**Hand-over after the visit: wooden vacuum-cleaner truck kit**

The customer sells science kits online to parents and teachers. They want a wooden toy truck that a child of eight or older builds, then pushes over a table to vacuum up paper scraps. Their present kits come back for two reasons: parts broken in the post, and "it doesn't suck".

What they need:
- 20,000 kits a year. The shop price is about $16, so parts and packing may cost $5, without cells.
- Unbuilt, the kit goes in a box 25 mm deep inside, for the cheap postal rate.
- Built, it measures at most 170 mm long, 140 mm wide and 110 mm high, switched on or off; while being emptied it may be longer. At most 200 g with cells.
- It picks up the 6 mm discs from an office punch, and small foam beads, in a strip at least 25 mm wide.
- It holds 2 g of discs without dropping them again, and a child empties it without tools.
- It runs on 3 V and about 1.5 W, for three hours on one set of cells that any supermarket sells.
- The lesson is the electric circuit, so the child must see it open and close.
- A small screwdriver and scissors are the only tools. No glue, no soldering.
- The leads can't be joined the wrong way round.
- Fingers can't reach anything that spins fast. EN 71 and EN 62115 apply.
- A child's hand leaning on the roof with 20 N does no harm.

It is used indoors, on dry tables. Processes and suppliers are open.

## Design

**What a paper disc asks for**

A 6 mm disc lying flat shows the air only its edge, so falling speed is a poor guide to lifting it. Paper discs fall at about 1 m/s and foam beads at 0.8. I aim for five times that in the chute that lifts them, and for less than 1 m/s where the air leaves the bin, so that paper drops off the screen.

The other load cases are a 20 N hand on the roof, a stalled motor and a child pulling on the leads.

**Clean air through the fan**

The scraps could pass through the fan into a bag, which saves a screen. But an open fan needs a small gap to its cover, here 1.2 mm, and a 6 mm disc could jam there. So the bin comes first, then a nylon screen, then the fan.

The bin lies under the deck. The screen, between two plywood frames, is its whole front wall. Air goes down a 7 mm gap behind the cab, under the lower shelf, up through a 25 mm eye into the fan, past the motor and out through three slots in the cab's back. It leaves over the deck, not toward the scraps ahead.

**A fan for three volts**

A propeller builds little pressure against a covered screen, so I choose an open centrifugal impeller, 42 mm across with four vanes. I estimate 1.8 l/s, and 80 Pa when most of the screen is covered.

It needs about 0.6 mN·m. A standard 130-size motor stalls at 2.5 mN·m and runs at 12,000 rpm unloaded, so it settles near 12,000 × (1 − 0.6/2.5) = 9,100 rpm on the full 3 V, and near 8,700 rpm on the 2.85 V that the fuse in the red lead leaves it. No gearing is needed. Suction pulls on the shaft with 80 Pa × 1,385 mm² = 0.11 N, which the motor's own bushes take.

**Standing the motor upright**

The axis could lie lengthwise, with the fan drawing through an upright bulkhead at the cab's rear. The motor would then lie ahead of the fan, out of the air's way to the rear slots. With the axis upright the air rises past the motor and cools it. The 42 mm disc has 2 mm free in front and 2.5 mm behind, and the two level shelves also brace the cab.

A plywood cradle bridges the fan and is screwed to both shelves. The can's round sides sit in a 16 mm wide window as in a vee, and two cable ties pull them in.

**Chute and bin**

An intake across the full 69 mm body is tempting. About three quarters of the air, 1.35 l/s, should come through the nozzle. In an 8 mm chute 69 mm wide that gives 2.4 m/s; at 30 mm wide it gives 5.6 m/s. I take 30 mm. The fuse in the red lead takes about 0.5 A × 0.3 Ω = 0.15 V, or 5%, from the fan, which still leaves about 5.3 m/s on fresh cells, but 5.3 × 2.4 ÷ 3 = 4.2 m/s at 1.2 V a cell, so the chute must be narrower.

The floor runs 7 mm above the table, so a disc or bead gets under it. Side skirts and a rear lip reach down to 2 mm. The chute leans back 45 degrees and ends 17 to 20 mm above the bin's floor, so a heap lower than that can't slide back into it. The ports in the screen's frames open 1,885 mm², which gives 1.8 l/s ÷ 1,885 mm² = 0.95 m/s, too near paper's 1 m/s for an estimate. Two thirds of it lies above the chute's end, clear of the heap.

**One sheet for sixteen panel shapes**

The $5 aim decides the body. Moulds for sixteen panel shapes would burden 20,000 kits, while a laser needs no tooling. All panels come from 2 mm basswood plywood, sorted to ±0.15 mm. Only the wheel and the fan, both polypropylene, get moulds.

Tabs enter 2.2 mm slots, which take the thickest sheet. A 2 mm screw bites into a 1.3 mm slit in each screwed tab. The tab ends 0.3 mm below the face, so the screw's head clamps the thinnest sheet too. There are 33 screws in two lengths, all with a cross recess.

**Emptying through the tail**

A drawer would have to slide past the chute. A tail flap doesn't: its flat ears turn in round holes in the side walls. Bought hinges and a magnet would cost money, so the catch is cut into the floor as two spring arms, 2.5 mm wide and 16 mm long. Bending them 0.4 mm strains them by 3 × 2.5 × 0.4 ÷ (2 × 16²) = 0.6%. Even along the grain basswood breaks at about 60 MPa ÷ 10,000 MPa = 0.6%, so they must be longer or slimmer.

**Axles under a leaning hand**

The axles turn in plain 2.3 mm holes, without bearings or spacers. Each pair of wheels can therefore slide 5 mm either way, which puts a wheel's tread up to 17.3 mm outside the wall. With all 20 N on that wheel, a 2 mm axle sees 346 N·mm ÷ 0.785 mm³ = 440 MPa. Drawn C45 wire bears more than 500. A 1.5 mm axle would see over 1,000 and bend.

**Cells, switch and leads**

At 0.5 A, three hours take 1.5 Ah. AAA cells hold too little, and two C cells would add some 85 g and break the mass limit. Two AA cells fit both, if the three-hour test bears it out.

They sit in an open bought holder on the deck, with a knife switch whose blade joins the two cells in plain sight. A rib under the deck takes the holder's screws. The holder's leads end in a keyed plug, and its socket snaps into the cab's back. A pull should unplug them before it reaches the motor, which a pull test must show.

**Building and repair**

The child first builds the fan unit: fan on motor, motor in cradle, then shelves, inner front wall and screen. Chute and floor form a second group, deck and holder a third. The fan unit, front panel and flap stand in one side wall and the other closes them in. Floor, cab back and deck follow, then the plug, roof, windscreen, axles, wheels and cells. Taking off the roof later gives access to the motor's terminals.

**Check against the brief**

- **Cost:** not costed; to be priced against the $5 before release. One sheet thickness, two moulds, a standard motor and a catch without hardware serve it.
- **Box depth:** met. The thickest loose piece is the motor, 20 mm across against 25.
- **Breakage in the post:** not shown; the packed kit needs a drop test.
- **Size:** met, within 170 × 140 × 110 mm, at 130.5 mm long (151 mm with the switch blade laid right back), 117 mm wide (127 mm with the two axles slid opposite ways) and 95 mm high with the blade upright. With the flap swung out for emptying it is about 171 mm long.
- **Mass:** estimated at 165 to 180 g; to be weighed.
- **Strip:** met, 30 mm against 25.
- **Discs, beads and the 2 g load:** to be tested. The air figures are worked out, not measured.
- **Emptying:** no tool is needed, as the flap opens by finger. Whether scraps ahead of the chute slide out over it when the truck is tipped is to be tested.
- **3 V and 1.5 W:** met by two cells and the chosen motor, 3 V × 0.5 A = 1.5 W. Three hours: to be tested.
- **Visible circuit:** met by the blade on the open deck.
- **Tools:** met for screws and ties. Pressing on a wheel takes an estimated 75 N, so a young child may need help, and the hubs' ribs must be eased.
- **Leads:** met by the keyed plug. Two cells both put in backward would still reverse the fan, so the kit's instructions show which way each one lies.
- **Fingers:** met from outside. A wall stands behind the 1.5 mm grille slits, and the rear slots are 4 mm high, too low for a 5.6 mm test finger. Behind the open flap, the net has yet to prove that it stands a finger's push.
- **EN 71 and EN 62115:** to be tested. Without a fuse, a stalled motor would draw about 1.5 A, which is up to 3 V × 1.5 A = 4.5 W of heat in a wooden cab. So the holder's red lead starts at a sleeved resettable fuse, 1.2 mm clear of the holder's end, which carries the running 0.5 A and trips at 1 A. With its own 0.3 Ω added to the motor's 2 Ω, a stall still draws 3 V ÷ 2.3 Ω = 1.3 A. In a warm room it carries less, so one that holds more, yet trips below 1.3 A, is needed, and the three-hour test must be run there too. Tripped, it gets hot within a child's reach, so it needs a guard, and the fuse and the motor must both pass a heat test, with the motor stalled and just below the tripping current.
- **Roof load:** to be tested. With 20 N in mid-span the roof sees 345 N·mm ÷ 24 mm³ = 14 MPa, against about 60 along the face grain, which must run from wall to wall.

Four more weak spots stay open. Foam beads fall more slowly than the air at the screen, so they may cling to it until the fan stops; the ports must open more than 1.8 l/s ÷ 0.8 m/s = 2,250 mm². The flap has no gasket and leaks, so it needs a seal. Forced past 136 degrees, it levers against the deck, and wants a stronger stop. The wheels' side play is visible; spacers would take it up.

design.py (build123d, millimetres) builds the pieces and their assembly, and ends with product, the parts list, where each made piece names the folder of its shop programs. Its other words: bodies: what moves as one, the first standing still; joins: how the copies of a body hold; joints: a tree, each at 0 in the pose drawn; holds_by: the pair that keeps a setting, or hand, or load; flexible: thin and springy; stops: copies that meet at the end of a range; followers: pushed along until they touch; rolls: how it runs on the floor; cables: drawn only; order: each copy with the way it comes from, and how far; show: about six seconds of the product at work; along: threaded on before the wire is fixed; bends: pressed aside as the other moves; in_place: wound, tied or threaded where it sits; limbs: a latch, tab or flap that bends as part of its piece; yearly: how many are made in a year; spec: the ratings, loads, sizes and flows of such a product; drives: what moves each axis; tools: tool points with their payload; tolerances: datums, sizes and fits that matter, by piece. Part 1 of 2:

FILE: design.py
"""Plywood vacuum-cleaner truck kit: a 3 V fan in the cab draws scraps through the floor into the bin under the deck."""
import math

from build123d import *


# x runs across the truck, the nose points to -y, and y = 0 is the face of the front panel.

# Sheet and tab joints: a slit tab fills a slot, and a screw bites into the slit
T, T_BAND = 2, 0.15        # basswood plywood, sorted to this band either way
CORNER_R = 2.5
TAB = 8
FRONT_TAB = 12
TAB_UNDER = 0.3            # the tab ends under the face, so that the head clamps the thinnest sheet too
TAB_LEAD = 0.6             # its corners are cut off, to find the slot
SLOT_PLAY, END_PLAY = 0.2, 0.3
SLIT_W, SLIT_ROOM = 1.3, 0.6
SCREW_D, LONG, SHORT = 2, 6, 4
SCREW_PITCH = 0.8
HEAD_D, HEAD_FLANGE, DOME_D, HEAD_H = 5, 0.4, 3.8, 1.4
KERF = 0.15
SCORE_W, SCORE_DEEP = 3 * KERF, 0.3

# Running gear
WHEEL_R = 15.5
AXLE_D, AXLE_L, AXLE_CHAMFER = 2, 100, 0.3
AXLE_HOLE = 2.3
KNURL_L = 5                # straight knurl at both ends, drawn plain
AXLE_Z = WHEEL_R
FRONT_AXLE_Y, WHEELBASE = 9.5, 97.5
REAR_AXLE_Y = FRONT_AXLE_Y + WHEELBASE

# Body
WIDTH, INNER = 78, 69
WALL_X = (INNER + T) / 2
SIDE_X = INNER / 2 + T
FLOOR_Z = AXLE_Z - 6.5     # upper face
DECK_Z = FLOOR_Z + 43.5    # lower face
ROOF_Z = FLOOR_Z + 66.5    # lower face
NOSE_Z = FLOOR_Z + 42.5    # foot of the slope
CAB_Y, TAIL_Y, DECK_END, LENGTH = 52.5, 122, 123, 124.5
RAKE = 36
SLOPE = (ROOF_Z - NOSE_Z) / math.cos(math.radians(RAKE))
BROW_Y = T + SLOPE * math.sin(math.radians(RAKE))
GLASS_Y, GLASS_Z = (T + BROW_Y) / 2, (NOSE_Z + ROOF_Z) / 2
ROOF_L, WINDSCREEN_H, FRONT_H = 36, 29, 42
ROOF_TAB_Y = SHELF_TAB_Y = 37.5
DECK_TAB_Y = 88.5
FLOOR_TAB_Y = (24.5, 99.5)  # the front pair
BACK_TAB_Z = (DECK_Z + ROOF_Z) / 2
FRONT_TAB_Z = FLOOR_Z + 21.5
BUMPER_H, BUMPER_OUT, BUMPER_RAMP = 25, 2, 2.5
WINDOW_W, WINDOW_TOP, WINDOW_LOW, WINDOW_SAG, WINDOW_R = 54, 11, -7.5, 2.7, 5
GRILLE_L, GRILLE_PITCH = 23.5, 9.5
GRILLE_W = 1.5
LAMP_X, LAMP_RING = 21.5, 8.4
LAMP_W, LAMP_H, LAMP_R, LAMP_BRIDGE = 6.6, 5, 2.2, 0.6

# Tail flap
PIVOT_Y, PIVOT_HOLE, EAR_R = 120, 5, 4.5
PIVOT_Z = DECK_Z - EAR_R
EAR_H, FLAP_ABOVE, FLAP_PLAY = 4.3, 4.2, 0.3
FLAP_OPEN = 136            # where it meets the deck

# The flap's catch: its two feet reach under the walls and snap in behind barbs on the floor's rear corners
FOOT_X, FOOT_H, FOOT_GAP = SIDE_X - 0.2, 3, 0.4
PULL_W, PULL_H = 20, 2.5   # finger tab
CATCH_Y, CATCH_SLIT, CATCH_R = 106, 1.8, 1.5    # each spring arm's root; the wall covers the slit that frees it
BARB, BARB_RAMP, BARB_MOUTH = 0.4, 1, 0.5       # a pull of 3 to 8 N opens the flap
BARB_Y = PIVOT_Y + T / 2 + BARB_RAMP

# Motor: 130 frame, 20 across the can and 15 across the flats
MOTOR_D, MOTOR_FLATS, MOTOR_L, MOTOR_CAP = 20, 15, 25, 5
NOSE_D, NOSE_L, TAIL_D, TAIL_L = 6, 1.6, 10, 2
SHAFT_D, SHAFT_OUT = 2, 9.5
TAG_X, TAG_Z, TAG_OUT, TAG_W, TAG_T = 4.5, 23, 2.5, 2, 0.3

# Fan, shelves and cradle
SHELF_Z = FLOOR_Z + 16     # lower face of the fan shelf, whose tabs lie level in the side walls
SHELF_TAB_Z = SHELF_Z + T / 2
FAN_D, EYE_D, FAN_GAP, DISC_T = 42, 25, 1.2, 1.2
VANES, VANE_H, VANE_T, VANE_DRAFT = 4, 7, 1.1, 0.7
VANE_ROOT, VANE_TIP, VANE_SWEEP, VANE_R = 7, 20, 55, 30     # radii of its two ends, the angle between them, and its bend
BOSS_D, FAN_GRIP = 4.6, 6
FAN_BORE, LANDS, LAND_W, FLUTE_D = 1.9, 3, 0.4, 2.2         # three crush ribs grip the motor's plain shaft and spare the hub
CRADLE_BAR, CRADLE_NECK = 3.2, 28
FAN_Y, FAN_Z = 29, SHELF_Z + T + FAN_GAP + VANE_H           # the disc's lower face
MOTOR_Z = FAN_Z + DISC_T + FAN_GAP + CRADLE_BAR             # front face of the can
FAN_SEAT = FAN_Z - MOTOR_Z + SHAFT_OUT                      # the shaft ends so far under the disc
CRADLE_IN, MOTOR_PLAY = 6, 0.3                              # from the motor's axis; the can's rounds lie in the window as in a vee
CRADLE_Y = FAN_Y - CRADLE_IN - T / 2
ARCH_W, LEG_W = 45, 10
LEG_X = (ARCH_W + LEG_W) / 2
TIE_W, TIE_T, TIE_HEAD, TIE_PLAY = 2.5, 1, 4.4, 0.6
TIE_Z = (MOTOR_Z + 4.5, MOTOR_Z + 17)                       # both on the steel can
PLENUM_Y, MOTOR_SHELF_Y = 2 * T, 4.5                        # front faces
DUCT_W, DUCT_L = 42, 34
VENT_L, VENT_W, VENT_PITCH = 38, 4, 6

# Leads, and their keyed plug and socket in the cab's back
LEAD_D, LEAD_PITCH = 1.2, 2.5
LEAD_X, LEAD_Z = 26.5, DECK_Z + 7
SOCKET_W, SOCKET_H, SOCKET_IN, SOCKET_OUT = 8.4, 5.6, 4, 7
SOCKET_FLANGE, WING_T, WING_BARB = 1, 0.6, 0.5
SOCKET_GRIP = 2.3          # from its flange to the wings, which spring out behind the thickest sheet too
PLUG_W, PLUG_H, PLUG_NOSE, PLUG_GRIP, PLUG_KEY, PLUG_TIGHT = 5, 3, 6, 4, 0.7, 0.04

# Screen across the whole bin, on two arms of the fan shelf; past it the air goes down to the room under the fan
SCREEN_GAP = 7
FRAME_Y = CAB_Y + T + SCREEN_GAP
ARM_X, ARM_W = 23, 12
PORT_W, PORT_PITCH, PORT_RIM, PORT_BAR = 20, 22, 2.5, 7
SCREEN_W, SCREEN_H, SCREEN_R, SCREEN_T, SCREEN_HOLE = 68, 43, 1, 0.3, 3
SCREEN_Z = (FLOOR_Z + DECK_Z) / 2

# Inlet chute: it leans back, so it throws the scraps away from the screen and sheds them when the truck is tipped
INLET_Y, INLET_W, INLET_L = 80, 30, 17.5
INLET_FRONT = INLET_Y - INLET_L / 2
CHUTE_LEAN, BAFFLE_L = 45, 36
LIP = 5                    # the rear baffle and the cheeks reach so far under the floor, 2 above the table; the front stays open
CHEEK_AHEAD, CHEEK_BACK, CHEEK_H, CHEEK_TAB = 3, 32, 24, 26     # from the inlet's front edge
CHEEK_X = (INLET_W + T) / 2
CHUTE_WAY = Vector(math.sin(math.radians(CHUTE_LEAN)), math.cos(math.radians(CHUTE_LEAN)))     # back and up
CHUTE_FACE = CHUTE_WAY.rotate(Axis.Z, 90)
# Each baffle's lowest edge and its middle, back from the inlet's front edge and up from the floor
BAFFLE_FEET = [Vector(T * CHUTE_WAY.Y, -T), Vector(INLET_L, 0) - CHUTE_WAY * ((T + LIP) / CHUTE_WAY.Y)]
BAFFLE_MIDDLES = [foot + CHUTE_WAY * (BAFFLE_L / 2) + CHUTE_FACE * (T / 2) for foot in BAFFLE_FEET]

# Wheel; z runs outward from the parting plane
RIM_Z, FACE_Z, WEB_Z = -4.8, 9.7, 7.5
RIM_BORE = 27.4
BLOCKS, BARS, SPOKES, TREAD = 15, 60, 5, 0.35
TREAD_DRAFT, LEAN, LEAD_IN = 0.025, 0.1, 0.35
# The tread's bars and recesses, each as (z, width) at both ends
BAR = (0, 0.8), (3, 0.7)
TONGUE = (0, 2.6), (4.7, 1.3)
NOTCH = (3, 1.6), (FACE_Z, 2)
POCKET = (6, 1.2), (FACE_Z, 2.4)
INNER_TONGUE = (0, 2), (-1.5, 1.2)
INNER_GROOVE = (0, 1.4), (RIM_Z, 1.7)
INNER_POCKET = (-3.1, 1.2), (RIM_Z, 2)
SHOULDER_Z, SIDEWALL_R, RECESS = 8.7, 13, 0.9
RING_R, STAR_R, CAP_R = (10.2, 11.2), (4.3, 8.2), 2.5
STAR_GAP_R, STAR_GAP = (4.8, 7.7), 3
HUB_D, HUB_GRIP, HUB_CORE = 4.8, 6, 1.2
RIB_T, RIB_BACK, HAUNCH = 0.8, 3, (1.6, 3.6)
PRESS_BORE = 1.92                                      # over three crush ribs: about 75 N push it on the axle
WHEEL_X = AXLE_L / 2 - HUB_GRIP - RIM_Z
END_FLOAT = WHEEL_X + RIM_Z - WIDTH / 2                # no spacers: an axle slides until a wheel meets the floor's edge

# Holder for two IEC LR6 (AA) cells, with its knife switch
HOLDER_L, HOLDER_W, HOLDER_H = 58, 32, 14
HOLDER_Y, HOLDER_Z = 105.5, DECK_Z + T
HOLDER_END, HOLDER_WALL, HOLDER_FLOOR, HOLDER_LOW = 1.5, 1.2, 1.4, 7
CLIP_X, CLIP_L, CLIP_H, CLIP_CURL = 13, 13, 12.8, 0.5
HOLDER_SCREW_X, CLEAR_HOLE = 13, 2.4                    # two screws between the cells
SADDLE_PITCH, SADDLE_T = 20, 1.2
DECK_RIB_L, DECK_RIB_H = 44, 7
CELL_D, CELL_L, CELL_PITCH, CELL_Z = 14.3, 50.3, 15, 8.7
EYELET_D, EYELET_HEAD, EYELET_T, EYELET_WELL, WELL_D = 2.4, 4, 0.5, 0.7, 8
KNIFE_L, KNIFE_W, KNIFE_T, KNIFE_ANGLE = 32, 5, 0.4, 62
BEAD_W, BEAD_H = 1.6, 0.15
KNIFE_SHUT = math.degrees(math.asin((KNIFE_W + EYELET_HEAD) / 2 / CELL_PITCH))
KNIFE_BACK = 174
KNIFE_NIP = 0.15                                        # the shut blade lifts the front spring's base turn so far
HOLDER_IN = HOLDER_L / 2 - HOLDER_END
CONTACT_X = HOLDER_IN - KNIFE_T                         # underside of the plus contacts' heads
SPRING_SEAT = KNIFE_T - KNIFE_NIP                       # the boss on which each spring is riveted
SPRING_X = HOLDER_IN - SPRING_SEAT
SPRING_D, SPRING_WIRE, SPRING_TURNS = 7, 0.6, 4
SPRING_L = SPRING_X + CONTACT_X - EYELET_T - CELL_L     # as fitted; 10 free
FUSE_D, FUSE_T, FUSE_OFF = 6, 2.4, 1.2                  # its leg keeps it so far off the holder's end

BELOW = (Align.CENTER, Align.MAX)
ABOVE = (Align.CENTER, Align.MIN)
AHEAD = (Align.MIN, Align.CENTER)
STANDING = (Align.CENTER, Align.CENTER, Align.MIN)
HANGING = (Align.CENTER, Align.CENTER, Align.MAX)


def tab(x, y, way, length=TAB, screw=LONG, through=T):
    """A tab on the open sketch's edge at x, y, pointing the way given in degrees, slit for its screw."""
    with Locations(Location((x, y), way)):
        tip, half = through - TAB_UNDER, length / 2
        Polygon((0, -half), (tip - TAB_LEAD, -half), (tip, TAB_LEAD - half), (tip, half - TAB_LEAD), (tip - TAB_LEAD, half), (0, half), align=None)
        with Locations((through - screw - SLIT_ROOM, 0)):
            Rectangle(screw + SLIT_ROOM, SLIT_W, align=AHEAD, mode=Mode.SUBTRACT)


def slots(places, way, length=TAB):
    """Slots for tabs in the open sketch, lying along the way given in degrees."""
    with Locations(*places):
        Rectangle(length + END_PLAY, T + SLOT_PLAY, rotation=way, mode=Mode.SUBTRACT)


def both(x, y):
    return [(-x, y), (x, y)]


def corners(sketch, *places):
    return [sketch.vertices().sort_by_distance((*place, 0))[0] for place in places]


def make_side_wall():
    """Flat: x along the truck, y up."""
    low, high = FRONT_TAB_Z - BUMPER_H / 2, FRONT_TAB_Z + BUMPER_H / 2
    bumper = [(0, high + BUMPER_RAMP), (-BUMPER_OUT, high), (-BUMPER_OUT, low), (0, low - BUMPER_RAMP)]
    with BuildPart() as part:
        with BuildSketch() as outline:
            Polygon((0, FLOOR_Z), (TAIL_Y, FLOOR_Z), (TAIL_Y, PIVOT_Z), (PIVOT_Y, DECK_Z), (CAB_Y, DECK_Z), (CAB_Y, ROOF_Z),
                    (BROW_Y, ROOF_Z), (T, NOSE_Z), (0, NOSE_Z), *bumper, align=None)
            fillet(corners(outline, *bumper), CORNER_R)
            fillet(corners(outline, (0, NOSE_Z), (0, FLOOR_Z)), 1.5)
            with Locations((PIVOT_Y, PIVOT_Z)):
                Circle(EAR_R)
                Circle(PIVOT_HOLE / 2, mode=Mode.SUBTRACT)
            with Locations((FRONT_AXLE_Y, AXLE_Z), (REAR_AXLE_Y, AXLE_Z)):
                Circle(AXLE_HOLE / 2, mode=Mode.SUBTRACT)
            for y in FLOOR_TAB_Y:
                tab(y, FLOOR_Z, -90)
            tab(DECK_TAB_Y, DECK_Z, 90)
            tab(CAB_Y, BACK_TAB_Z, 0, screw=SHORT)
            tab(ROOF_TAB_Y, ROOF_Z, 90, screw=SHORT)
            tab(GLASS_Y, GLASS_Z, 180 - RAKE, screw=SHORT)
            slots([(SHELF_TAB_Y, SHELF_Z + T / 2), (SHELF_TAB_Y, DECK_Z + T / 2)], 0)
            slots([(T / 2, FRONT_TAB_Z)], 90, FRONT_TAB)
        extrude(amount=T)
    return part.part


def make_floor():
    """Behind the walls' tabs its edges are two spring arms, whose barbs hold the flap shut."""
    shut, slit_x = PIVOT_Y - T / 2, SIDE_X - CATCH_SLIT / 2
    ramp = BARB_RAMP * (SIDE_X - FOOT_X + BARB) / BARB
    barb = [(SIDE_X, shut), (SIDE_X, BARB_Y - ramp), (FOOT_X - BARB, BARB_Y), (FOOT_X + BARB_MOUTH, LENGTH)]
    with BuildPart() as part:
        with BuildSketch() as outline:
            Rectangle(WIDTH, LENGTH, align=ABOVE)
            fillet(corners(outline, *both(WIDTH / 2, 0)), CORNER_R)
            fillet(corners(outline, *both(WIDTH / 2, LENGTH)), CATCH_R)
            Polygon(*barb, *[(-x, y) for x, y in reversed(barb)], align=None, mode=Mode.SUBTRACT)    # the flap shuts on this edge
            with Locations(*both(slit_x, (CATCH_Y + shut) / 2 + CATCH_SLIT / 4)):
                SlotOverall(shut - CATCH_Y + CATCH_SLIT / 2, CATCH_SLIT, rotation=90, mode=Mode.SUBTRACT)
            with Locations((0, INLET_Y)):           # suction inlet
                Rectangle(INLET_W + 2 * T + SLOT_PLAY, INLET_L + SLOT_PLAY, mode=Mode.SUBTRACT)
            slots([place for y in FLOOR_TAB_Y for place in both(WALL_X, y)], 90)
            slots(both(CHEEK_X, INLET_FRONT + CHEEK_TAB), 90)   # for the chute
        extrude(amount=T)
    return part.part


def lamp_line():
    """The edge of a lamp's centre."""
    with BuildSketch() as lamp:
        RectangleRounded(LAMP_W, LAMP_H, LAMP_R)
    return lamp.sketch


def make_front_panel():
    """Flat: y up from the middle of its tabs."""
    lamp = lamp_line()
    outer, inner = offset(lamp, SCORE_W / 2), offset(lamp, -SCORE_W / 2)
    with BuildPart() as part:
        with BuildSketch():
            with Locations((0, FLOOR_Z - FRONT_TAB_Z)):
                RectangleRounded(INNER, FRONT_H, 2, align=ABOVE)
            tab(INNER / 2, 0, 0, FRONT_TAB)
            tab(-INNER / 2, 0, 180, FRONT_TAB)
            with GridLocations(0, GRILLE_PITCH, 1, 3):
                SlotOverall(GRILLE_L, GRILLE_W, mode=Mode.SUBTRACT)
        extrude(amount=T)
        with BuildSketch(Plane.XY.offset(T)):
            with Locations(*both(LAMP_X, 0)):
                Circle((LAMP_RING + SCORE_W) / 2)
                Circle((LAMP_RING - SCORE_W) / 2, mode=Mode.SUBTRACT)
                add(outer)      # the bridged centres are scored, not cut through
                add(inner, mode=Mode.SUBTRACT)
                Rectangle(LAMP_BRIDGE, LAMP_H + 2 * SCORE_W, mode=Mode.SUBTRACT)
        extrude(amount=-SCORE_DEEP, mode=Mode.SUBTRACT)
    return part.part


def window_line():
    """The scored edge of the window."""
    half = WINDOW_W / 2
    with BuildSketch() as window:
        with BuildLine():
            Polyline((half, WINDOW_LOW), (half, WINDOW_TOP), (-half, WINDOW_TOP), (-half, WINDOW_LOW))
            ThreePointArc((-half, WINDOW_LOW), (0, WINDOW_LOW - WINDOW_SAG), (half, WINDOW_LOW))
        make_face()
        fillet(window.vertices(), WINDOW_R)
    return window.sketch


def make_windscreen():
    window = window_line()
    outer, inner = offset(window, SCORE_W / 2), offset(window, -SCORE_W / 2)
    with BuildPart() as part:
        with BuildSketch():
            RectangleRounded(WIDTH, WINDSCREEN_H, CORNER_R)
            slots(both(WALL_X, 0), 90)
        extrude(amount=T)
        with BuildSketch(Plane.XY.offset(T)):
            add(outer)
            add(inner, mode=Mode.SUBTRACT)
        extrude(amount=-SCORE_DEEP, mode=Mode.SUBTRACT)
    return part.part


def make_roof():
    with BuildPart() as part:
        with BuildSketch():
            RectangleRounded(WIDTH, ROOF_L, CORNER_R)
            slots(both(WALL_X, 0), 90)
        extrude(amount=T)
    return part.part


def make_deck():
    with BuildPart() as part:
        with BuildSketch():
            with Locations((0, CAB_Y + T)):
                RectangleRounded(WIDTH, DECK_END - CAB_Y - T, CORNER_R, align=ABOVE)
            slots(both(WALL_X, DECK_TAB_Y), 90)
            slots(both(HOLDER_SCREW_X, HOLDER_Y), 0)    # under the holder
        extrude(amount=T)
    return part.part


def make_deck_rib():
    """Flat: y up from the deck's underside. It stiffens the deck, and its slit tabs take the holder's screws."""
    with BuildPart() as part:
        with BuildSketch() as outline:
            Rectangle(DECK_RIB_L, DECK_RIB_H, align=BELOW)
            fillet(outline.vertices().group_by(Axis.Y)[0], CORNER_R)
            for x, y in both(HOLDER_SCREW_X, 0):
                tab(x, y, 90, screw=LONG - HOLDER_FLOOR)
        extrude(amount=T)
    return part.part


def make_cab_back():
    """Flat: y up from the middle of its slots. Its apron goes down between the walls, and is the rear wall of the fan's room."""
    with BuildPart() as part:
        with BuildSketch() as outline:
            Rectangle(WIDTH, ROOF_Z - DECK_Z)
            fillet(outline.vertices().group_by(Axis.Y)[-1], CORNER_R)
            Rectangle(INNER - SLOT_PLAY, BACK_TAB_Z - SHELF_Z - T, align=BELOW)     # apron
            chamfer(outline.vertices().group_by(Axis.Y)[0], TAB_LEAD)
            slots(both(WALL_X, 0), 90)
            with Locations((0, T / 2)), GridLocations(0, VENT_PITCH, 1, 3):     # exhaust
                SlotOverall(VENT_L, VENT_W, mode=Mode.SUBTRACT)
            with Locations((LEAD_X, LEAD_Z - BACK_TAB_Z)):      # for the socket
                Rectangle(SOCKET_W + SLOT_PLAY, SOCKET_H + SLOT_PLAY, mode=Mode.SUBTRACT)
        extrude(amount=T)
    return part.part


def make_tail_flap():
    """Flat: y up from the pivot. Its square ears turn in the walls' round holes, and its feet snap into the floor's catch."""
    foot = FLOOR_Z - FOOT_GAP - PIVOT_Z
    with BuildPart() as part:
        with BuildSketch() as outline:
            with Locations((0, foot)):
                Rectangle(INNER - 2 * FLAP_PLAY, FLAP_ABOVE - foot, align=ABOVE)
                Rectangle(2 * FOOT_X, FOOT_H, align=BELOW)      # feet and finger tab
                Rectangle(PULL_W, FOOT_H + PULL_H, align=BELOW)
            fillet(outline.vertices().group_by(Axis.Y)[0], 2)
            fillet(corners(outline, *both(INNER / 2, FLAP_ABOVE), *both(FOOT_X, foot - FOOT_H)), 1)
            Rectangle(2 * SIDE_X, EAR_H)
            chamfer(corners(outline, *both(SIDE_X, EAR_H / 2), *both(SIDE_X, -EAR_H / 2)), TAB_LEAD)
        extrude(amount=T)
    return part.part


def make_fan_shelf():
    """The lower shelf: it closes the fan's open side, its round opening is the fan's eye, and its two arms carry the screen."""
    front = PLENUM_Y + T
    with BuildPart() as part:
        with BuildSketch():
            with Locations((0, front)):
                Rectangle(INNER, CAB_Y + T - front, align=ABOVE)
            with Locations(*both(ARM_X, CAB_Y + T)):
                Rectangle(ARM_W, SCREEN_GAP, align=ABOVE)
            tab(INNER / 2, SHELF_TAB_Y, 0)
            tab(-INNER / 2, SHELF_TAB_Y, 180)
            tab(0, front, -90, FRONT_TAB)
            for x, y in both(ARM_X, FRAME_Y):
                tab(x, y, 90, through=2 * T + SCREEN_T)
            with Locations((0, FAN_Y)):
                Circle(EYE_D / 2, mode=Mode.SUBTRACT)
            slots(both(LEG_X, CRADLE_Y), 0)
        extrude(amount=T)
    return part.part


def make_motor_shelf():
    """The upper shelf: it holds the cradle upright, and its opening leads the fan's air past the motor."""
    with BuildPart() as part:
        with BuildSketch():
            with Locations((0, MOTOR_SHELF_Y)):
                Rectangle(INNER, CAB_Y - MOTOR_SHELF_Y, align=ABOVE)
            tab(INNER / 2, SHELF_TAB_Y, 0)
            tab(-INNER / 2, SHELF_TAB_Y, 180)
            with Locations((0, FAN_Y)):
                RectangleRounded(DUCT_W, DUCT_L, CORNER_R, mode=Mode.SUBTRACT)
            slots(both(LEG_X, CRADLE_Y), 0)
        extrude(amount=T)
    return part.part


def make_motor_cradle():
    """Flat: y up. It bridges the fan and is screwed to both shelves; two cable ties draw the 130 motor into its window."""
    foot, top = SHELF_Z + T, MOTOR_Z + MOTOR_L + CRADLE_BAR
    half = [(ARCH_W / 2, MOTOR_Z - CRADLE_BAR), (ARCH_W / 2, foot), (ARCH_W / 2 + LEG_W, foot), (ARCH_W / 2 + LEG_W, DECK_Z),
            (CRADLE_NECK / 2, DECK_Z), (CRADLE_NECK / 2, top)]
    chord = 2 * math.sqrt((MOTOR_D / 2) ** 2 - CRADLE_IN ** 2)
    with BuildPart() as part:
        with BuildSketch() as outline:
            Polygon(*half, *[(-x, y) for x, y in reversed(half)], align=None)
            fillet(corners(outline, *both(*half[-1])), CORNER_R)
            for x in (-LEG_X, LEG_X):
                tab(x, foot, -90)
                tab(x, DECK_Z, 90)
            with Locations((0, MOTOR_Z)):
                Rectangle(chord, MOTOR_L + MOTOR_PLAY, align=ABOVE, mode=Mode.SUBTRACT)
            with Locations(*[place for z in TIE_Z for place in both((MOTOR_D + TIE_T + TIE_PLAY) / 2, z)]):
                Rectangle(TIE_T + TIE_PLAY, TIE_W + TIE_PLAY, mode=Mode.SUBTRACT)
        extrude(amount=T)
    return part.part


def make_plenum_wall():
    """Flat: y up. It guards the fan behind the grille, and keeps the exhaust off the scraps ahead."""
    with BuildPart() as part:
        with BuildSketch():
            with Locations((0, FLOOR_Z)):
                Rectangle(INNER - SLOT_PLAY, DECK_Z - FLOOR_Z, align=ABOVE)
            slots([(0, SHELF_TAB_Z)], 0, FRONT_TAB)
        extrude(amount=T)
    return part.part


def make_screen():
    """Nylon net over the ports."""
    with BuildPart() as part:
        with BuildSketch():
            with Locations((0, SCREEN_Z)):
                RectangleRounded(SCREEN_W, SCREEN_H, SCREEN_R)
            with Locations(*both(ARM_X, SHELF_TAB_Z)):
                SlotCenterToCenter(TAB, SCREEN_HOLE, mode=Mode.SUBTRACT)
        extrude(amount=SCREEN_T)
    return part.part


def make_screen_frame():
    """Flat: y up. Two of them clamp the net, and are the bin's front wall; the upper ports stay clear of the heap."""
    rows = [(FLOOR_Z + PORT_RIM, SHELF_TAB_Z - PORT_BAR / 2), (SHELF_TAB_Z + PORT_BAR / 2, DECK_Z - PORT_RIM)]
    with BuildPart() as part:
        with BuildSketch():
            with Locations((0, SCREEN_Z)):
                RectangleRounded(INNER - SLOT_PLAY, DECK_Z - FLOOR_Z - SLOT_PLAY, SCREEN_R)
            slots(both(ARM_X, SHELF_TAB_Z), 0)
            for low, high in rows:
                with Locations((0, low)), GridLocations(PORT_PITCH, 0, 3, 1):
                    RectangleRounded(PORT_W, high - low, 1, align=ABOVE, mode=Mode.SUBTRACT)
        extrude(amount=T)
    return part.part


def make_inlet_baffle():
    """Flat: y up the slope. Two of them lead the scraps up so that they can't fall back out; the rear one is the nozzle's lip."""
    with BuildPart() as part:
        with BuildSketch():
            Rectangle(INLET_W, BAFFLE_L)
            tab(INLET_W / 2, 0, 0)
            tab(-INLET_W / 2, 0, 180)
        extrude(amount=T)
    return part.part


def make_inlet_cheek():
    """Flat: x back from the inlet's front edge, y up from the floor. Two of them close the chute's sides, down to the nozzle's skirts."""
    brow = (CHEEK_H * CHUTE_WAY.X / CHUTE_WAY.Y - CHEEK_AHEAD, CHEEK_H)
    with BuildPart() as part:
        with BuildSketch() as outline:
            Polygon((-CHEEK_AHEAD, 0), (0, 0), (0, -T - LIP), (INLET_L, -T - LIP), (INLET_L, 0), (CHEEK_BACK, 0), (CHEEK_BACK, CHEEK_H), brow, align=None)
            fillet(corners(outline, (0, -T - LIP), (INLET_L, -T - LIP), (CHEEK_BACK, CHEEK_H), brow), CORNER_R)
            tab(CHEEK_TAB, 0, -90)
            slots(BAFFLE_MIDDLES, 90 - CHUTE_LEAN)
        extrude(amount=T)
    return part.part


def flutes(bore):
    """The section of a hub's hole in the open sketch: three crush ribs stand in to the bore."""
    Circle(FLUTE_D / 2)
    with PolarLocations(0, LANDS):
        Rectangle(FLUTE_D, LAND_W, align=AHEAD, mode=Mode.SUBTRACT)
    Circle(bore / 2)


def wedge(levels, floors, tops):
    """A tapered block about the wheel's axis: at each of its two ends a (z, width), an inner and an outer radius."""
    with BuildPart() as block:
        for (z, width), inner, outer in zip(levels, floors, tops):
            with BuildSketch(Plane.XY.offset(z)), Locations((inner, 0)):
                Rectangle(outer - inner, width, align=AHEAD)
        loft()
    return block.part


def lug(levels):
    """A raised bar of the tread, which falls away from the parting plane."""
    fall = abs(levels[1][0]) * TREAD_DRAFT
    return wedge(levels, [WHEEL_R - 2 * TREAD] * 2, [WHEEL_R, WHEEL_R - fall])


def groove(levels, end=None):
    """A recess in the tread, which deepens toward its open end."""
    first, last = (WHEEL_R - 2 * TREAD - abs(z) * TREAD_DRAFT for z, _ in levels)
    return wedge(levels, [first, end or last], [WHEEL_R + 1] * 2)


def make_wheel():
    """A cup, open toward the body. The tread steps down both ways from the parting plane, so it draws without slides."""
    r, low, rim, hub, bore = WHEEL_R - TREAD, FACE_Z - RECESS, RIM_BORE / 2, HUB_D / 2, PRESS_BORE / 2
    seat = RIM_Z + HUB_GRIP
    shoulder = (r - SHOULDER_Z * TREAD_DRAFT, SHOULDER_Z - 0.5)
    recesses = [(RING_R[0], STAR_R[1]), (STAR_R[0], CAP_R)]
    face = [p for outer, inner in recesses for p in ((outer + LEAN, FACE_Z), (outer, low), (inner + LEAN, low), (inner, FACE_Z))]
    haunch = [(rim - HAUNCH[0], WEB_Z), (rim - 2 * LEAN, WEB_Z - HAUNCH[1])]
    rib = wedge([(WEB_Z + 0.5, RIB_T + 2 * LEAN), (RIM_Z + RIB_BACK, RIB_T)], [hub - 0.4] * 2, [rim + LEAN, rim + 3 * LEAN])
    bar, tongue, inner_tongue = lug(BAR), lug(TONGUE), lug(INNER_TONGUE)
    notch, pocket, inner_groove, inner_pocket = groove(NOTCH, SIDEWALL_R - 0.2), groove(POCKET), groove(INNER_GROOVE), groove(INNER_POCKET)
    with BuildPart() as part:
        with BuildSketch(Plane.XZ) as section:
            Polygon((rim, RIM_Z), (r + RIM_Z * TREAD_DRAFT, RIM_Z), (r, 0), shoulder, (SIDEWALL_R, SHOULDER_Z),
                    (RING_R[1] + LEAN, FACE_Z - 0.5), (RING_R[1], FACE_Z), *face, (0, FACE_Z),
                    (0, WEB_Z), (HUB_CORE / 2 - LEAN, WEB_Z), (HUB_CORE / 2, seat), (bore, seat),
                    (bore, RIM_Z + LEAD_IN), (bore + LEAD_IN, RIM_Z), (hub - 2 * LEAN, RIM_Z), (hub, WEB_Z), *haunch, align=None)
            fillet(corners(section, shoulder, *haunch), 1.2)
            fillet(corners(section, (hub, WEB_Z)), 0.6)
            fillet(corners(section, *[p for p in face if p[1] == low]), 0.3)
        revolve(axis=Axis.Z)
        with BuildSketch(Plane.XY.offset(RIM_Z)):
            flutes(PRESS_BORE)
        extrude(amount=HUB_GRIP, mode=Mode.SUBTRACT)
        with PolarLocations(0, BLOCKS):
            add([inner_groove, pocket], mode=Mode.SUBTRACT)
            add(tongue)
        with PolarLocations(0, BLOCKS, 180 / BLOCKS):   # the inner row of blocks is staggered
            add([notch, inner_pocket], mode=Mode.SUBTRACT)
            add(inner_tongue)
        with Locations(*[Rot(0, 0, 360 * k / BARS) for k in range(BARS) if k % (BARS // BLOCKS)]):
            add(bar)
        with BuildSketch(Plane.XY.offset(FACE_Z)):      # five recesses leave the star
            with PolarLocations(STAR_GAP_R[0], SPOKES):
                Polygon((0, 0), (STAR_GAP, -STAR_GAP), (STAR_GAP, STAR_GAP), align=None)
            Circle(STAR_GAP_R[1], mode=Mode.INTERSECT)
        extrude(amount=-RECESS, mode=Mode.SUBTRACT)
        with PolarLocations(0, SPOKES, 180 / SPOKES):
            add(rib)
    return part.part


def make_fan():
    """An open impeller: four vanes (+z) lean back from its anticlockwise turn. The bore is blind, so the shaft's end stops in it."""
    boss, flute, mouth, nose = BOSS_D / 2, FLUTE_D / 2, FAN_SEAT - FAN_GRIP, FAN_SEAT + DISC_T
    roots = [(boss, 0), (boss, -DISC_T)]
    with BuildPart() as part:
        with BuildSketch(Plane.XZ) as section:
            Polygon((0, nose), (0, FAN_SEAT), (FAN_BORE / 2, FAN_SEAT), (FAN_BORE / 2, mouth + LEAD_IN), (flute + LEAN, mouth), (boss - LEAN, mouth),
                    roots[1], (FAN_D / 2, -DISC_T), (FAN_D / 2 - LEAN / 2, 0), roots[0], (boss - LEAN, nose), align=None)
            fillet(corners(section, (boss, nose)), 1)
            fillet(corners(section, *roots), 0.5)
        revolve(axis=Axis.Z)
        with BuildSketch(Plane.XY.offset(mouth)):
            flutes(FAN_BORE)
        extrude(amount=FAN_GRIP, mode=Mode.SUBTRACT)
        with BuildSketch():
            with BuildLine(mode=Mode.PRIVATE):
                camber = RadiusArc((VANE_ROOT, 0), Vector(VANE_TIP, 0).rotate(Axis.Z, -VANE_SWEEP), VANE_R)
            with PolarLocations(0, VANES):
                SlotArc(camber, VANE_T)
        extrude(amount=VANE_H, taper=VANE_DRAFT)
        disc = part.faces().sort_by(SortBy.AREA)[-2]     # the face that carries the vanes
        fillet([edge for wire in disc.inner_wires() if len(wire.edges()) > 1 for edge in wire.edges()], 0.3)
    return part.part


def make_axle():
    with BuildPart() as part:
        Cylinder(AXLE_D / 2, AXLE_L)
        chamfer(part.edges().filter_by(GeomType.CIRCLE), AXLE_CHAMFER)
    return part.part


def make_screw(length):
    """Washer-head tapping screw with a cross recess; its thread is drawn plain."""
    with BuildPart() as part:
        with BuildSketch(Plane.XZ) as section:
            Polygon((0, -length), (0.3, -length), (SCREW_D / 2, 1 - length), (SCREW_D / 2, 0), (HEAD_D / 2, 0), (HEAD_D / 2, HEAD_FLANGE),
                    (DOME_D / 2, HEAD_FLANGE), (DOME_D / 2, HEAD_H), (0, HEAD_H), align=None)
            fillet(corners(section, (DOME_D / 2, HEAD_H)), 0.8)
            fillet(corners(section, (HEAD_D / 2, HEAD_FLANGE)), 0.3)
        revolve(axis=Axis.Z)
        for plane in (Plane.XZ, Plane.YZ):
            with BuildSketch(plane):
                Polygon((-0.4, 0.4), (0.4, 0.4), (1.3, HEAD_H), (-1.3, HEAD_H), align=None)
            extrude(amount=0.25, both=True, mode=Mode.SUBTRACT)
    return part.part


def motor_outline():
    Circle(MOTOR_D / 2)
    Rectangle(MOTOR_D, MOTOR_FLATS, mode=Mode.INTERSECT)


def make_motor():
    """The can of a standard 130 motor, with its front face on z = 0 and the shaft toward -z."""
    with BuildPart() as part:
        with BuildSketch():
            motor_outline()
        extrude(amount=MOTOR_L - MOTOR_CAP)
        fillet(part.faces().sort_by(Axis.Z)[0].edges(), 0.5)
        Cylinder(NOSE_D / 2, NOSE_L, align=HANGING)
        Cylinder(SHAFT_D / 2 + 0.02, 2 * MOTOR_L, mode=Mode.SUBTRACT)
    return part.part


def make_motor_cap():
    with BuildPart() as part:
        with BuildSketch(Plane.XY.offset(MOTOR_L - MOTOR_CAP)):
            motor_outline()
        extrude(amount=MOTOR_CAP)
        with Locations((0, 0, MOTOR_L)):
            Cylinder(TAIL_D / 2, TAIL_L, align=STANDING)
        Cylinder(SHAFT_D / 2 + 0.02, MOTOR_L + 1, align=STANDING, mode=Mode.SUBTRACT)
    return part.part


def make_motor_tag():
    with BuildPart() as part:
        with BuildSketch(Plane.YZ):
            Rectangle(TAG_OUT, TAG_W, align=AHEAD)
            with Locations((TAG_OUT - 1, 0)):
                Circle(0.5, mode=Mode.SUBTRACT)
        extrude(amount=TAG_T / 2, both=True)
    return part.part


def make_motor_shaft():
    with BuildPart() as part:
        with Locations((0, 0, -SHAFT_OUT)):
            Cylinder(SHAFT_D / 2, SHAFT_OUT + MOTOR_L + 0.9, align=STANDING)
        chamfer(part.edges().filter_by(GeomType.CIRCLE), 0.2)
    return part.part


def make_holder():
    """Open tray for two AA cells; its four clips curl over them."""
    cells = both(CELL_PITCH / 2, CELL_Z)
    with BuildPart() as part:
        with BuildSketch(Plane.YZ) as end:
            Rectangle(HOLDER_W, HOLDER_H, align=ABOVE)
            fillet(end.vertices().group_by(Axis.Y)[-1], 4)
        extrude(amount=HOLDER_L / 2, both=True)
        with BuildSketch(Plane.YZ):
            with Locations((0, HOLDER_FLOOR)):
                Rectangle(HOLDER_W - 2 * HOLDER_WALL, HOLDER_H, align=ABOVE)
            with Locations((0, HOLDER_LOW)):
                Rectangle(HOLDER_W, HOLDER_H, align=ABOVE)
        extrude(amount=HOLDER_IN, both=True, mode=Mode.SUBTRACT)
        for x in (-CLIP_X, CLIP_X):
            with BuildSketch(Plane.YZ.offset(x)) as clip:
                with Locations((0, HOLDER_LOW)):
                    Rectangle(HOLDER_W, CLIP_H - HOLDER_LOW, align=ABOVE)
                fillet(clip.vertices().group_by(Axis.Y)[-1], 2.4)
                Rectangle(HOLDER_W - 2 * (HOLDER_WALL + CLIP_CURL), HOLDER_H, align=ABOVE, mode=Mode.SUBTRACT)
                with Locations(*cells):
                    Circle(CELL_D / 2 + 0.05, mode=Mode.SUBTRACT)
                with Locations((0, CELL_Z)):
                    Rectangle(HOLDER_W - 2 * HOLDER_WALL, CELL_Z, align=BELOW, mode=Mode.SUBTRACT)
            extrude(amount=CLIP_L / 2, both=True)
        for x in (-SADDLE_PITCH, 0, SADDLE_PITCH):      # saddles under the cells
            with BuildSketch(Plane.YZ.offset(x)):
                Rectangle(HOLDER_W - HOLDER_WALL, CELL_Z / 2, align=ABOVE)
                with Locations(*cells):
                    Circle(CELL_D / 2, mode=Mode.SUBTRACT)
            extrude(amount=SADDLE_T / 2, both=True)
        for way, y, high in ((1, -1, KNIFE_T), (1, 1, SPRING_SEAT), (-1, -1, SPRING_SEAT)):     # bosses; the fourth eyelet sits on the blade
            with BuildSketch(Plane.YZ.offset(way * HOLDER_IN)), Locations((y * CELL_PITCH / 2, CELL_Z)):
                Circle(EYELET_HEAD / 2)
            extrude(amount=-way * high)
        for way in (-1, 1):
            with BuildSketch(Plane.YZ.offset(way * HOLDER_L / 2)):
                with Locations(*cells):
                    Circle(WELL_D / 2)
                with Locations((0, CELL_Z)):
                    Rectangle(0.8, WELL_D)
            extrude(amount=-way * EYELET_WELL, mode=Mode.SUBTRACT)
        with BuildSketch(Plane.YZ), Locations(*cells):
            Circle(EYELET_D / 2)
        extrude(amount=HOLDER_L, both=True, mode=Mode.SUBTRACT)
        with Locations(*both(HOLDER_SCREW_X, 0)):
            Cylinder(CLEAR_HOLE / 2, HOLDER_FLOOR, align=STANDING, mode=Mode.SUBTRACT)
    return part.part


def make_eyelet(under):
    """The head (+z) stands so far off the wall, as a cell's contact or on a spring's base; outside it is set into six petals."""
    grip = under + HOLDER_END - EYELET_WELL
    with BuildPart() as part:
        Cylinder(EYELET_HEAD / 2, EYELET_T, align=STANDING)
        Cylinder(EYELET_D / 2, grip, align=HANGING)
        with BuildSketch(Plane.XY.offset(-grip)):
            Circle(EYELET_D / 2 + 0.3)
            with PolarLocations(1.9, 6):
                RectangleRounded(2, 1.3, 0.5)
        extrude(amount=-EYELET_WELL)
        Cylinder(EYELET_D / 2 - 0.4, 2 * HOLDER_END + 2, mode=Mode.SUBTRACT)
    return part.part


def make_holder_spring():
    """Drawn as the cell squeezes it. Its base is riveted on a boss, and its round outer turn is the blade's jaw."""
    radius, rise = (SPRING_D - SPRING_WIRE) / 2, SPRING_L - SPRING_WIRE / 2
    with BuildPart() as part:
        with BuildLine():
            coil = Helix(rise / SPRING_TURNS, rise, radius - 0.05, center=(0, 0, SPRING_WIRE / 2))
        with BuildSketch(Plane(coil @ 0, z_dir=coil % 0)):
            Circle(SPRING_WIRE / 2)
        sweep(is_frenet=True)
        with Locations((0, 0, SPRING_WIRE)):
            Box(2 * SPRING_D, 2 * SPRING_D, SPRING_L - SPRING_WIRE, align=STANDING, mode=Mode.INTERSECT)
        with BuildSketch(Plane.XZ) as base:     # the flat spiral of the base is drawn as a ring
            with Locations((EYELET_D / 2, 0)):
                Rectangle((SPRING_D - EYELET_D) / 2, SPRING_WIRE, align=(Align.MIN, Align.MIN))
            fillet(corners(base, (SPRING_D / 2, 0)), SPRING_WIRE / 2)
        revolve(axis=Axis.Z)
    return part.part


def make_fuse():
    """Resettable fuse in its sleeve: its leg (z = 0) stands on the front cell's plus eyelet, and the red lead starts at its far face."""
    with BuildPart() as part:
        Cylinder(EYELET_D / 2, FUSE_OFF, align=STANDING)
        with Locations((0, 0, FUSE_OFF)):
            Cylinder(FUSE_D / 2, FUSE_T, align=STANDING)
    return part.part


def make_switch_blade():
    """It turns on the rear eyelet and, lowered, wedges between the wall and the base turn of the front cell's spring."""
    with BuildPart() as part:
        with BuildSketch():
            with Locations((KNIFE_L / 2 - KNIFE_W / 4, 0)):
                SlotOverall(KNIFE_L + KNIFE_W / 2, KNIFE_W)
            Circle(EYELET_D / 2 + 0.02, mode=Mode.SUBTRACT)
        extrude(amount=KNIFE_T)
        for z, mode in ((0, Mode.SUBTRACT), (KNIFE_T, Mode.ADD)):   # pressed bead
            with BuildSketch(Plane.XY.offset(z)), Locations((KNIFE_L / 2, 0)):
                SlotOverall(KNIFE_L - 2 * KNIFE_W, BEAD_W)
            extrude(amount=BEAD_H, mode=mode)
    return part.part


def make_cell():
    """IEC LR6 (AA), the plus pole up."""
    with BuildPart() as part:
        Cylinder(CELL_D / 2, CELL_L - 1.2, align=STANDING)
        chamfer(part.edges().filter_by(GeomType.CIRCLE), 0.4)
        Cylinder(2.55, CELL_L, align=STANDING)
    return part.part


def make_cable_tie():
    """About the motor's axis: drawn tight round the can and through the cradle, its tail cut off."""
    back = CRADLE_IN + T
    with BuildPart() as part:
        with BuildSketch(mode=Mode.PRIVATE) as loop:
            motor_outline()
            Rectangle(MOTOR_D, back, align=BELOW)
        with BuildSketch():
            offset(loop.sketch, TIE_T)
            add(loop.sketch, mode=Mode.SUBTRACT)
        extrude(amount=TIE_W / 2, both=True)
        with Locations((0, -back - TIE_HEAD / 2)):
            Box(TIE_HEAD, TIE_HEAD, TIE_HEAD)
    return part.part


def plug_nose(tight=0):
    """The plug's section in the open sketch, with the rib that lets it in one way only."""
    Rectangle(PLUG_W + tight, PLUG_H + tight)
    Rectangle(2 * PLUG_KEY, PLUG_H / 2 + PLUG_KEY, align=ABOVE)


def make_socket():
    """Its flange bears on z = 0, and two wings spring out behind the panel."""
    half, side = SOCKET_W / 2, SOCKET_W / 2 - WING_T - WING_BARB / 2
    tip = half + SLOT_PLAY / 2 + WING_BARB
    wing = [(side, SOCKET_OUT), (side, SOCKET_OUT - 1), (tip - WING_T, SOCKET_GRIP), (tip, SOCKET_GRIP), (side + WING_T, SOCKET_OUT - 1), (side + WING_T, SOCKET_OUT)]
    with BuildPart() as part:
        Box(2 * side, SOCKET_H, SOCKET_OUT, align=STANDING)
        Box(SOCKET_W, SOCKET_H, T / 2, align=STANDING)
        Box(SOCKET_W, SOCKET_H, SOCKET_IN, align=HANGING)
        Box(SOCKET_W + 2 * SOCKET_FLANGE, SOCKET_H + 2 * SOCKET_FLANGE, SOCKET_FLANGE, align=HANGING)
        with BuildSketch(Plane.XZ):
            Polygon(*wing, align=None)
            mirror(about=Plane.YZ)
        extrude(amount=PLUG_H / 2, both=True)
        with BuildSketch(Plane.XY.offset(SOCKET_OUT)):
            plug_nose()
        extrude(amount=-PLUG_NOSE, mode=Mode.SUBTRACT)
    return part.part


def make_plug():
    """The nose points to -z."""
    with BuildPart() as part:
        with BuildSketch():
            plug_nose(PLUG_TIGHT)
        extrude(amount=-PLUG_NOSE)
        chamfer(part.faces().sort_by(Axis.Z)[0].edges(), 0.3)
        Box(SOCKET_W, SOCKET_H, PLUG_GRIP, align=STANDING)
    return part.part


def at(x, y, z, up=(0, 0, 1), along=None):
    """The place of a piece whose own z points up and whose own x points along."""
    return Location(Plane((x, y, z), x_dir=along or ((0, 1, 0) if up[0] else (1, 0, 0)), z_dir=up))

LEFT, RIGHT, FRONT, REAR, UP, DOWN = (-1, 0, 0), (1, 0, 0), (0, -1, 0), (0, 1, 0), (0, 0, 1), (0, 0, -1)
GLASS_OUT = (0, -math.cos(math.radians(RAKE)), math.sin(math.radians(RAKE)))
KNIFE_WAY = (0, -math.cos(math.radians(KNIFE_ANGLE)), math.sin(math.radians(KNIFE_ANGLE)))
SIDES = (-1, 1)
REAR_CELL_Y, FRONT_CELL_Y, CELLS_Z = HOLDER_Y + CELL_PITCH / 2, HOLDER_Y - CELL_PITCH / 2, HOLDER_Z + CELL_Z
SCREEN_BACK = FRAME_Y + 2 * T + SCREEN_T
TAG_Y = FAN_Y + MOTOR_FLATS / 2
BAFFLE_UP = (0, CHUTE_FACE.X, CHUTE_FACE.Y)
BAFFLE_PLACES = [(INLET_FRONT + middle.X, FLOOR_Z + middle.Y) for middle in BAFFLE_MIDDLES]
PLUS_ENDS = ((-1, REAR_CELL_Y), (1, FRONT_CELL_Y))
MINUS_ENDS = ((1, REAR_CELL_Y), (-1, FRONT_CELL_Y))

if __name__ == "__main__":
    wall, frame, baffle, cheek = make_side_wall(), make_screen_frame(), make_inlet_baffle(), make_inlet_cheek()
    wheel, axle, spring, cell, tag, tie = make_wheel(), make_axle(), make_holder_spring(), make_cell(), make_motor_tag(), make_cable_tie()
    contact_eyelet, spring_eyelet = make_eyelet(KNIFE_T), make_eyelet(SPRING_SEAT + SPRING_WIRE)
    long_screw, short_screw = make_screw(LONG), make_screw(SHORT)
    assembly = Compound(children=[
        at(0, 0, FLOOR_Z - T) * make_floor(),  # Floor-1
        *[at(s * WALL_X - T / 2, 0, 0, RIGHT) * wall for s in SIDES],  # Side wall
        at(0, T, FRONT_TAB_Z, FRONT) * make_front_panel(),  # Front panel-1
        at(0, GLASS_Y, GLASS_Z, GLASS_OUT) * make_windscreen(),  # Windscreen-1
        at(0, ROOF_TAB_Y, ROOF_Z) * make_roof(),  # Roof-1
        at(0, CAB_Y + T, BACK_TAB_Z, FRONT) * make_cab_back(),  # Cab back-1
        at(0, 0, DECK_Z) * make_deck(),  # Deck-1
        at(0, HOLDER_Y + T / 2, DECK_Z, FRONT) * make_deck_rib(),  # Deck rib-1
        at(0, PIVOT_Y + T / 2, PIVOT_Z, FRONT) * make_tail_flap(),  # Tail flap-1
        at(0, 0, SHELF_Z) * make_fan_shelf(),  # Fan shelf-1
        at(0, 0, DECK_Z) * make_motor_shelf(),  # Motor shelf-1
        at(0, CRADLE_Y + T / 2, 0, FRONT) * make_motor_cradle(),  # Motor cradle-1
        at(0, PLENUM_Y + T, 0, FRONT) * make_plenum_wall(),  # Plenum wall-1
        at(0, SCREEN_BACK - T, 0, FRONT) * make_screen(),  # Filter screen-1
        *[at(0, y, 0, FRONT) * frame for y in (FRAME_Y + T, SCREEN_BACK)],  # Screen frame
        *[at(0, y, z, BAFFLE_UP) * Pos(0, 0, -T / 2) * baffle for y, z in BAFFLE_PLACES],  # Inlet baffle
        *[at(s * CHEEK_X - T / 2, INLET_FRONT, FLOOR_Z, RIGHT) * cheek for s in SIDES],  # Inlet cheek
        at(0, FAN_Y, MOTOR_Z) * make_motor(),  # Motor-1
        at(0, FAN_Y, MOTOR_Z) * make_motor_cap(),  # Motor cap-1
        *[at(s * TAG_X, TAG_Y, MOTOR_Z + TAG_Z) * tag for s in SIDES],  # Motor terminal
        at(0, FAN_Y, MOTOR_Z) * make_motor_shaft(),  # Motor shaft-1
        *[at(0, FAN_Y, z) * tie for z in TIE_Z],  # Cable tie
        at(0, FAN_Y, FAN_Z, DOWN) * make_fan(),  # Fan-1
        *[at(0, y, AXLE_Z, RIGHT) * axle for y in (FRONT_AXLE_Y, REAR_AXLE_Y)],  # Axle
        *[at(s * WHEEL_X, y, AXLE_Z, (s, 0, 0), DOWN) * wheel for y in (FRONT_AXLE_Y, REAR_AXLE_Y) for s in SIDES],  # Wheel
        at(0, HOLDER_Y, HOLDER_Z) * make_holder(),  # Battery holder-1
        *[at(s * CONTACT_X, y, CELLS_Z, (-s, 0, 0)) * contact_eyelet for s, y in PLUS_ENDS],  # Contact eyelet
        *[at(s * SPRING_X, y, CELLS_Z, (-s, 0, 0)) * spring for s, y in MINUS_ENDS],  # Contact spring
        *[at(s * (SPRING_X - SPRING_WIRE), y, CELLS_Z, (-s, 0, 0)) * spring_eyelet for s, y in MINUS_ENDS],  # Spring eyelet
        at(-HOLDER_IN, REAR_CELL_Y, CELLS_Z, RIGHT, KNIFE_WAY) * make_switch_blade(),  # Switch blade-1
        at(HOLDER_L / 2, FRONT_CELL_Y, CELLS_Z, RIGHT) * make_fuse(),  # Fuse-1
        *[at(s * (SPRING_X - SPRING_L), y, CELLS_Z, (-s, 0, 0)) * cell for s, y in MINUS_ENDS],  # Cell
        at(LEAD_X, CAB_Y, LEAD_Z, REAR, LEFT) * make_socket(),  # Lead socket-1
        at(LEAD_X, CAB_Y + SOCKET_OUT, LEAD_Z, REAR, LEFT) * make_plug(),  # Lead plug-1
        *[at(s * ARM_X, SCREEN_BACK, SHELF_TAB_Z, REAR) * long_screw for s in SIDES],  # Long screw
        *[at(s * SIDE_X, y, z, (s, 0, 0)) * long_screw for s in SIDES for y, z in ((SHELF_TAB_Y, SHELF_TAB_Z), (SHELF_TAB_Y, DECK_Z + T / 2), (T / 2, FRONT_TAB_Z))],  # Long screw
        *[at(s * CHEEK_X, INLET_FRONT + CHEEK_TAB, FLOOR_Z - T, DOWN) * long_screw for s in SIDES],  # Long screw
        *[at(s * WALL_X, y, FLOOR_Z - T, DOWN) * long_screw for y in FLOOR_TAB_Y for s in SIDES],  # Long screw
        # The deck takes a screw on each side
        *[at(s * WALL_X, DECK_TAB_Y, DECK_Z + T) * long_screw for s in SIDES],  # Long screw
        *[at(s * HOLDER_SCREW_X, HOLDER_Y, HOLDER_Z + HOLDER_FLOOR) * long_screw for s in SIDES],  # Long screw
        *[at(s * LEG_X, CRADLE_Y, z, way) * long_screw for z, way in ((SHELF_Z, DOWN), (DECK_Z + T, UP)) for s in SIDES],  # Long screw
        *[at(s * (CHEEK_X + T / 2), y, z, (s, 0, 0), BAFFLE_UP) * long_screw for s in SIDES for y, z in BAFFLE_PLACES],  # Long screw
        at(0, PLENUM_Y, SHELF_TAB_Z, FRONT) * long_screw,  # Long screw-27
        *[at(s * WALL_X, CAB_Y + T, BACK_TAB_Z, REAR) * short_screw for s in SIDES],  # Short screw
        *[at(s * WALL_X, ROOF_TAB_Y, ROOF_Z + T) * short_screw for s in SIDES],  # Short screw
        *[at(s * WALL_X, GLASS_Y, GLASS_Z, GLASS_OUT) * Pos(0, 0, T) * short_screw for s in SIDES],  # Short screw
    ])


def copies(name, first, last):
    return [f"{name}-{k}" for k in range(first, last + 1)]


def put(names, way, travel):
    return {"put": names, "from": way, "travel": travel}


def screw(length):
    return {"bought": f"washer-head tapping screw PWA {SCREW_D}x{length}, cross recess", "material": "steel", "finish": "zinc steel",
            "threads": [{"male": True, "d": SCREW_D, "pitch": -SCREW_PITCH, "from": [0, 0, 0], "to": [0, 0, -length]}]}


PANELS = ["Floor", "Side wall", "Front panel", "Windscreen", "Roof", "Cab back", "Deck", "Deck rib", "Tail flap", "Fan shelf", "Motor shelf",
          "Motor cradle", "Plenum wall", "Screen frame", "Inlet baffle", "Inlet cheek"]
MOTOR = "DC motor 130 size with leads, 3 V 1.5 W, 12000 rpm"
HOLDER = "2 x AA battery holder with knife switch and leads, 3 V 2 A, sleeved resettable fuse 0.5 A hold 1 A trip in the red lead"
MOTOR_PARTS = ["Motor-1", "Motor cap-1", *copies("Motor terminal", 1, 2), "Motor shaft-1"]
HOLDER_PARTS = ["Battery holder-1", *copies("Contact eyelet", 1, 2), *copies("Contact spring", 1, 2), *copies("Spring eyelet", 1, 2), "Switch blade-1", "Fuse-1"]
CATCHES = {"left catch": -1, "right catch": 1}


def holder_lead(finish, cell_y, sag, side, out=0):
    """From an eyelet at the holder's far end, or from the fuse that stands out from it, round behind the cab, to the plug."""
    x, bend = LEAD_X + side * LEAD_PITCH / 2, 3 * LEAD_D
    return {"d": LEAD_D, "finish": finish, "through": [
        ["body", [HOLDER_L / 2 + out, cell_y, CELLS_Z], RIGHT],
        ["body", [HOLDER_L / 2 + out + bend, cell_y - bend, CELLS_Z - sag], [0, -1, -sag / 10]],
        ["body", [HOLDER_L / 2 + 2 * bend, 86, CELLS_Z - sag], [0, -1, -0.2]],
        ["body", [x + 4, 75, HOLDER_Z + 3], [-0.6, -1, 0]],
        ["body", [x, CAB_Y + SOCKET_OUT + PLUG_GRIP, LEAD_Z], FRONT]]}


def motor_lead(finish, rise, side):
    """From the socket, in a loop that lets it be snapped in, to a tag of the motor."""
    return {"d": LEAD_D, "finish": finish, "through": [
        ["body", [LEAD_X + side * LEAD_PITCH / 2, CAB_Y - SOCKET_IN, LEAD_Z], FRONT],
        ["body", [LEAD_X - 6, TAG_Y + 2 - side, LEAD_Z + 3 + rise], [-1, 0, 0.3]],
        ["body", [side * TAG_X + 5, TAG_Y + 10 - 2 * side, MOTOR_Z + TAG_Z + rise], LEFT],
        ["body", [side * TAG_X, TAG_Y + TAG_OUT, MOTOR_Z + TAG_Z], FRONT]]}


def catch(name, side):
    """One spring arm of the floor, which the flap's foot bends outward."""
    inner, outer = sorted((side * WALL_X, side * (WIDTH / 2 + 1)))
    return {"name": name, "of": "Floor-1", "box": [[inner, CATCH_Y + CATCH_SLIT / 2, -1], [outer, LENGTH + 1, T + 1]],
            "at": [side * (SIDE_X + WIDTH / 2) / 2, CATCH_Y + CATCH_SLIT / 2, T / 2], "axis": [0, 0, -side], "range": [0, 2]}


product = {
    "name": "Wooden vacuum cleaner truck kit (toy)",
    "yearly": 20000,
    "pieces": {
        **{name: {"folder": name.lower().replace(" ", "_"), "material": "plywood", "finish": "#f2e5c2 plywood"} for name in PANELS},
        "Filter screen": {"folder": "filter_screen", "material": "fabric", "finish": "white fabric"},    # open nylon net, drawn as a plain sheet
        "Wheel": {"folder": "wheel", "material": "PP", "finish": "black plastic"},
        "Fan": {"folder": "fan", "material": "PP", "finish": "yellow plastic"},
        "Axle": {"folder": "axle", "material": "steel C45", "finish": "nickel"},
        "Motor": {"bought": MOTOR, "material": "steel", "finish": "zinc steel", "grams": 15.7},     # the armature's mass is counted in the can
        "Motor cap": {"bought": MOTOR, "material": "PA6", "finish": "white plastic", "grams": 1.4},
        "Motor terminal": {"bought": MOTOR, "material": "brass", "finish": "brass"},
        "Motor shaft": {"bought": MOTOR, "material": "steel", "finish": "steel", "grams": 0.8},
        "Battery holder": {"bought": HOLDER, "material": "ABS", "finish": "black plastic", "grams": 7},
        "Contact eyelet": {"bought": HOLDER, "material": "brass", "finish": "brass", "grams": 0.2},
        "Spring eyelet": {"bought": HOLDER, "material": "brass", "finish": "brass", "grams": 0.2},
        "Contact spring": {"bought": HOLDER, "material": "spring steel", "finish": "nickel", "grams": 0.2, "flexible": True},
        "Switch blade": {"bought": HOLDER, "material": "steel", "finish": "nickel", "grams": 0.5},
        "Fuse": {"bought": HOLDER, "material": "PA6", "finish": "black plastic", "grams": 0.3},
        "Cell": {"bought": "CELL AA", "finish": "#e8703c paint", "grams": 23},
        "Cable tie": {"bought": "nylon cable tie 2.5 x 100", "material": "PA6", "finish": "white plastic", "grams": 0.2},
        # The socket comes crimped on the motor's leads, and the plug on the holder's
        "Lead socket": {"bought": "keyed 2-pin snap-in panel socket, 2.5 mm pitch, 3 A, for panels to 2.2 mm", "material": "PA6", "finish": "black plastic", "grams": 0.5},
        "Lead plug": {"bought": "keyed 2-pin cable plug, 2.5 mm pitch, 3 A", "material": "PA6", "finish": "black plastic", "grams": 0.4},
        "Long screw": screw(LONG),
        "Short screw": screw(SHORT),
    },
    "bodies": {
        "body": ["Floor-1"],
        "rotor": ["Motor shaft-1", "Fan-1"],
        "front wheels": ["Axle-1", "Wheel-1", "Wheel-2"],
        "rear wheels": ["Axle-2", "Wheel-3", "Wheel-4"],
        "blade": ["Switch blade-1"],
        "flap": ["Tail flap-1"],
    },
    "joins": [
        ["Fan-1", "Motor shaft-1", "press"],
        *[[f"Wheel-{k}", f"Axle-{(k + 1) // 2}", "press"] for k in range(1, 5)],
        *[[name, "Battery holder-1", "snap"] for name in copies("Cell", 1, 2)],
        *[[name, other, "tie"] for name in copies("Cable tie", 1, 2) for other in ("Motor-1", "Motor cradle-1")],
        ["Lead socket-1", "Cab back-1", "snap"],
        ["Lead plug-1", "Lead socket-1", "press"],
    ],
    "joints": [
        {"name": "fan", "type": "hinge", "on": "body", "moves": "rotor", "at": [0, FAN_Y, MOTOR_Z], "axis": DOWN},
        {"name": "front axle", "type": "turn-slide", "on": "body", "moves": "front wheels", "at": [0, FRONT_AXLE_Y, AXLE_Z], "axis": RIGHT,
         "range": {"slide": [-END_FLOAT, END_FLOAT]}},
        {"name": "rear axle", "type": "turn-slide", "on": "body", "moves": "rear wheels", "at": [0, REAR_AXLE_Y, AXLE_Z], "axis": RIGHT,
         "range": {"slide": [-END_FLOAT, END_FLOAT]}},
        {"name": "switch", "type": "hinge", "on": "body", "moves": "blade", "at": [-CONTACT_X, REAR_CELL_Y, CELLS_Z], "axis": RIGHT,
         "range": [KNIFE_ANGLE - KNIFE_BACK, KNIFE_ANGLE - KNIFE_SHUT], "holds_by": ["Contact eyelet-1", "Switch blade-1"]},
        {"name": "tail flap", "type": "hinge", "on": "body", "moves": "flap", "at": [0, PIVOT_Y, PIVOT_Z], "axis": RIGHT,
         "range": [0, FLAP_OPEN], "holds_by": "hand"},   # open, it falls back; pushed home, the catch keeps it shut
    ],
    "limbs": [catch(name, side) for name, side in CATCHES.items()],
    "followers": [{"joint": name, "between": [name, "Tail flap-1"], "toward": -1} for name in CATCHES],
    "bends": [["Contact spring-2", "Switch blade-1"]],
    "stops": [
        {"joint": "front axle.slide", "at": END_FLOAT, "between": ["Wheel-1", "Floor-1"]},
        {"joint": "front axle.slide", "at": -END_FLOAT, "between": ["Wheel-2", "Floor-1"]},
        {"joint": "rear axle.slide", "at": END_FLOAT, "between": ["Wheel-3", "Floor-1"]},
        {"joint": "rear axle.slide", "at": -END_FLOAT, "between": ["Wheel-4", "Floor-1"]},
        {"joint": "switch", "at": KNIFE_ANGLE - KNIFE_SHUT, "between": ["Switch blade-1", "Battery holder-1"]},
        {"joint": "switch", "at": KNIFE_ANGLE - KNIFE_BACK, "between": ["Switch blade-1", "Battery holder-1"]},
        {"joint": "tail flap", "at": 0, "between": ["Tail flap-1", "Floor-1"]},
        {"joint": "tail flap", "at": FLAP_OPEN, "between": ["Tail flap-1", "Deck-1"]},
    ],
    "drives": [{"joint": "fan", "by": ["Motor-1", "Motor shaft-1"], "rated": 0.0006, "peak": 0.0025, "speed": 9000 * 6}],
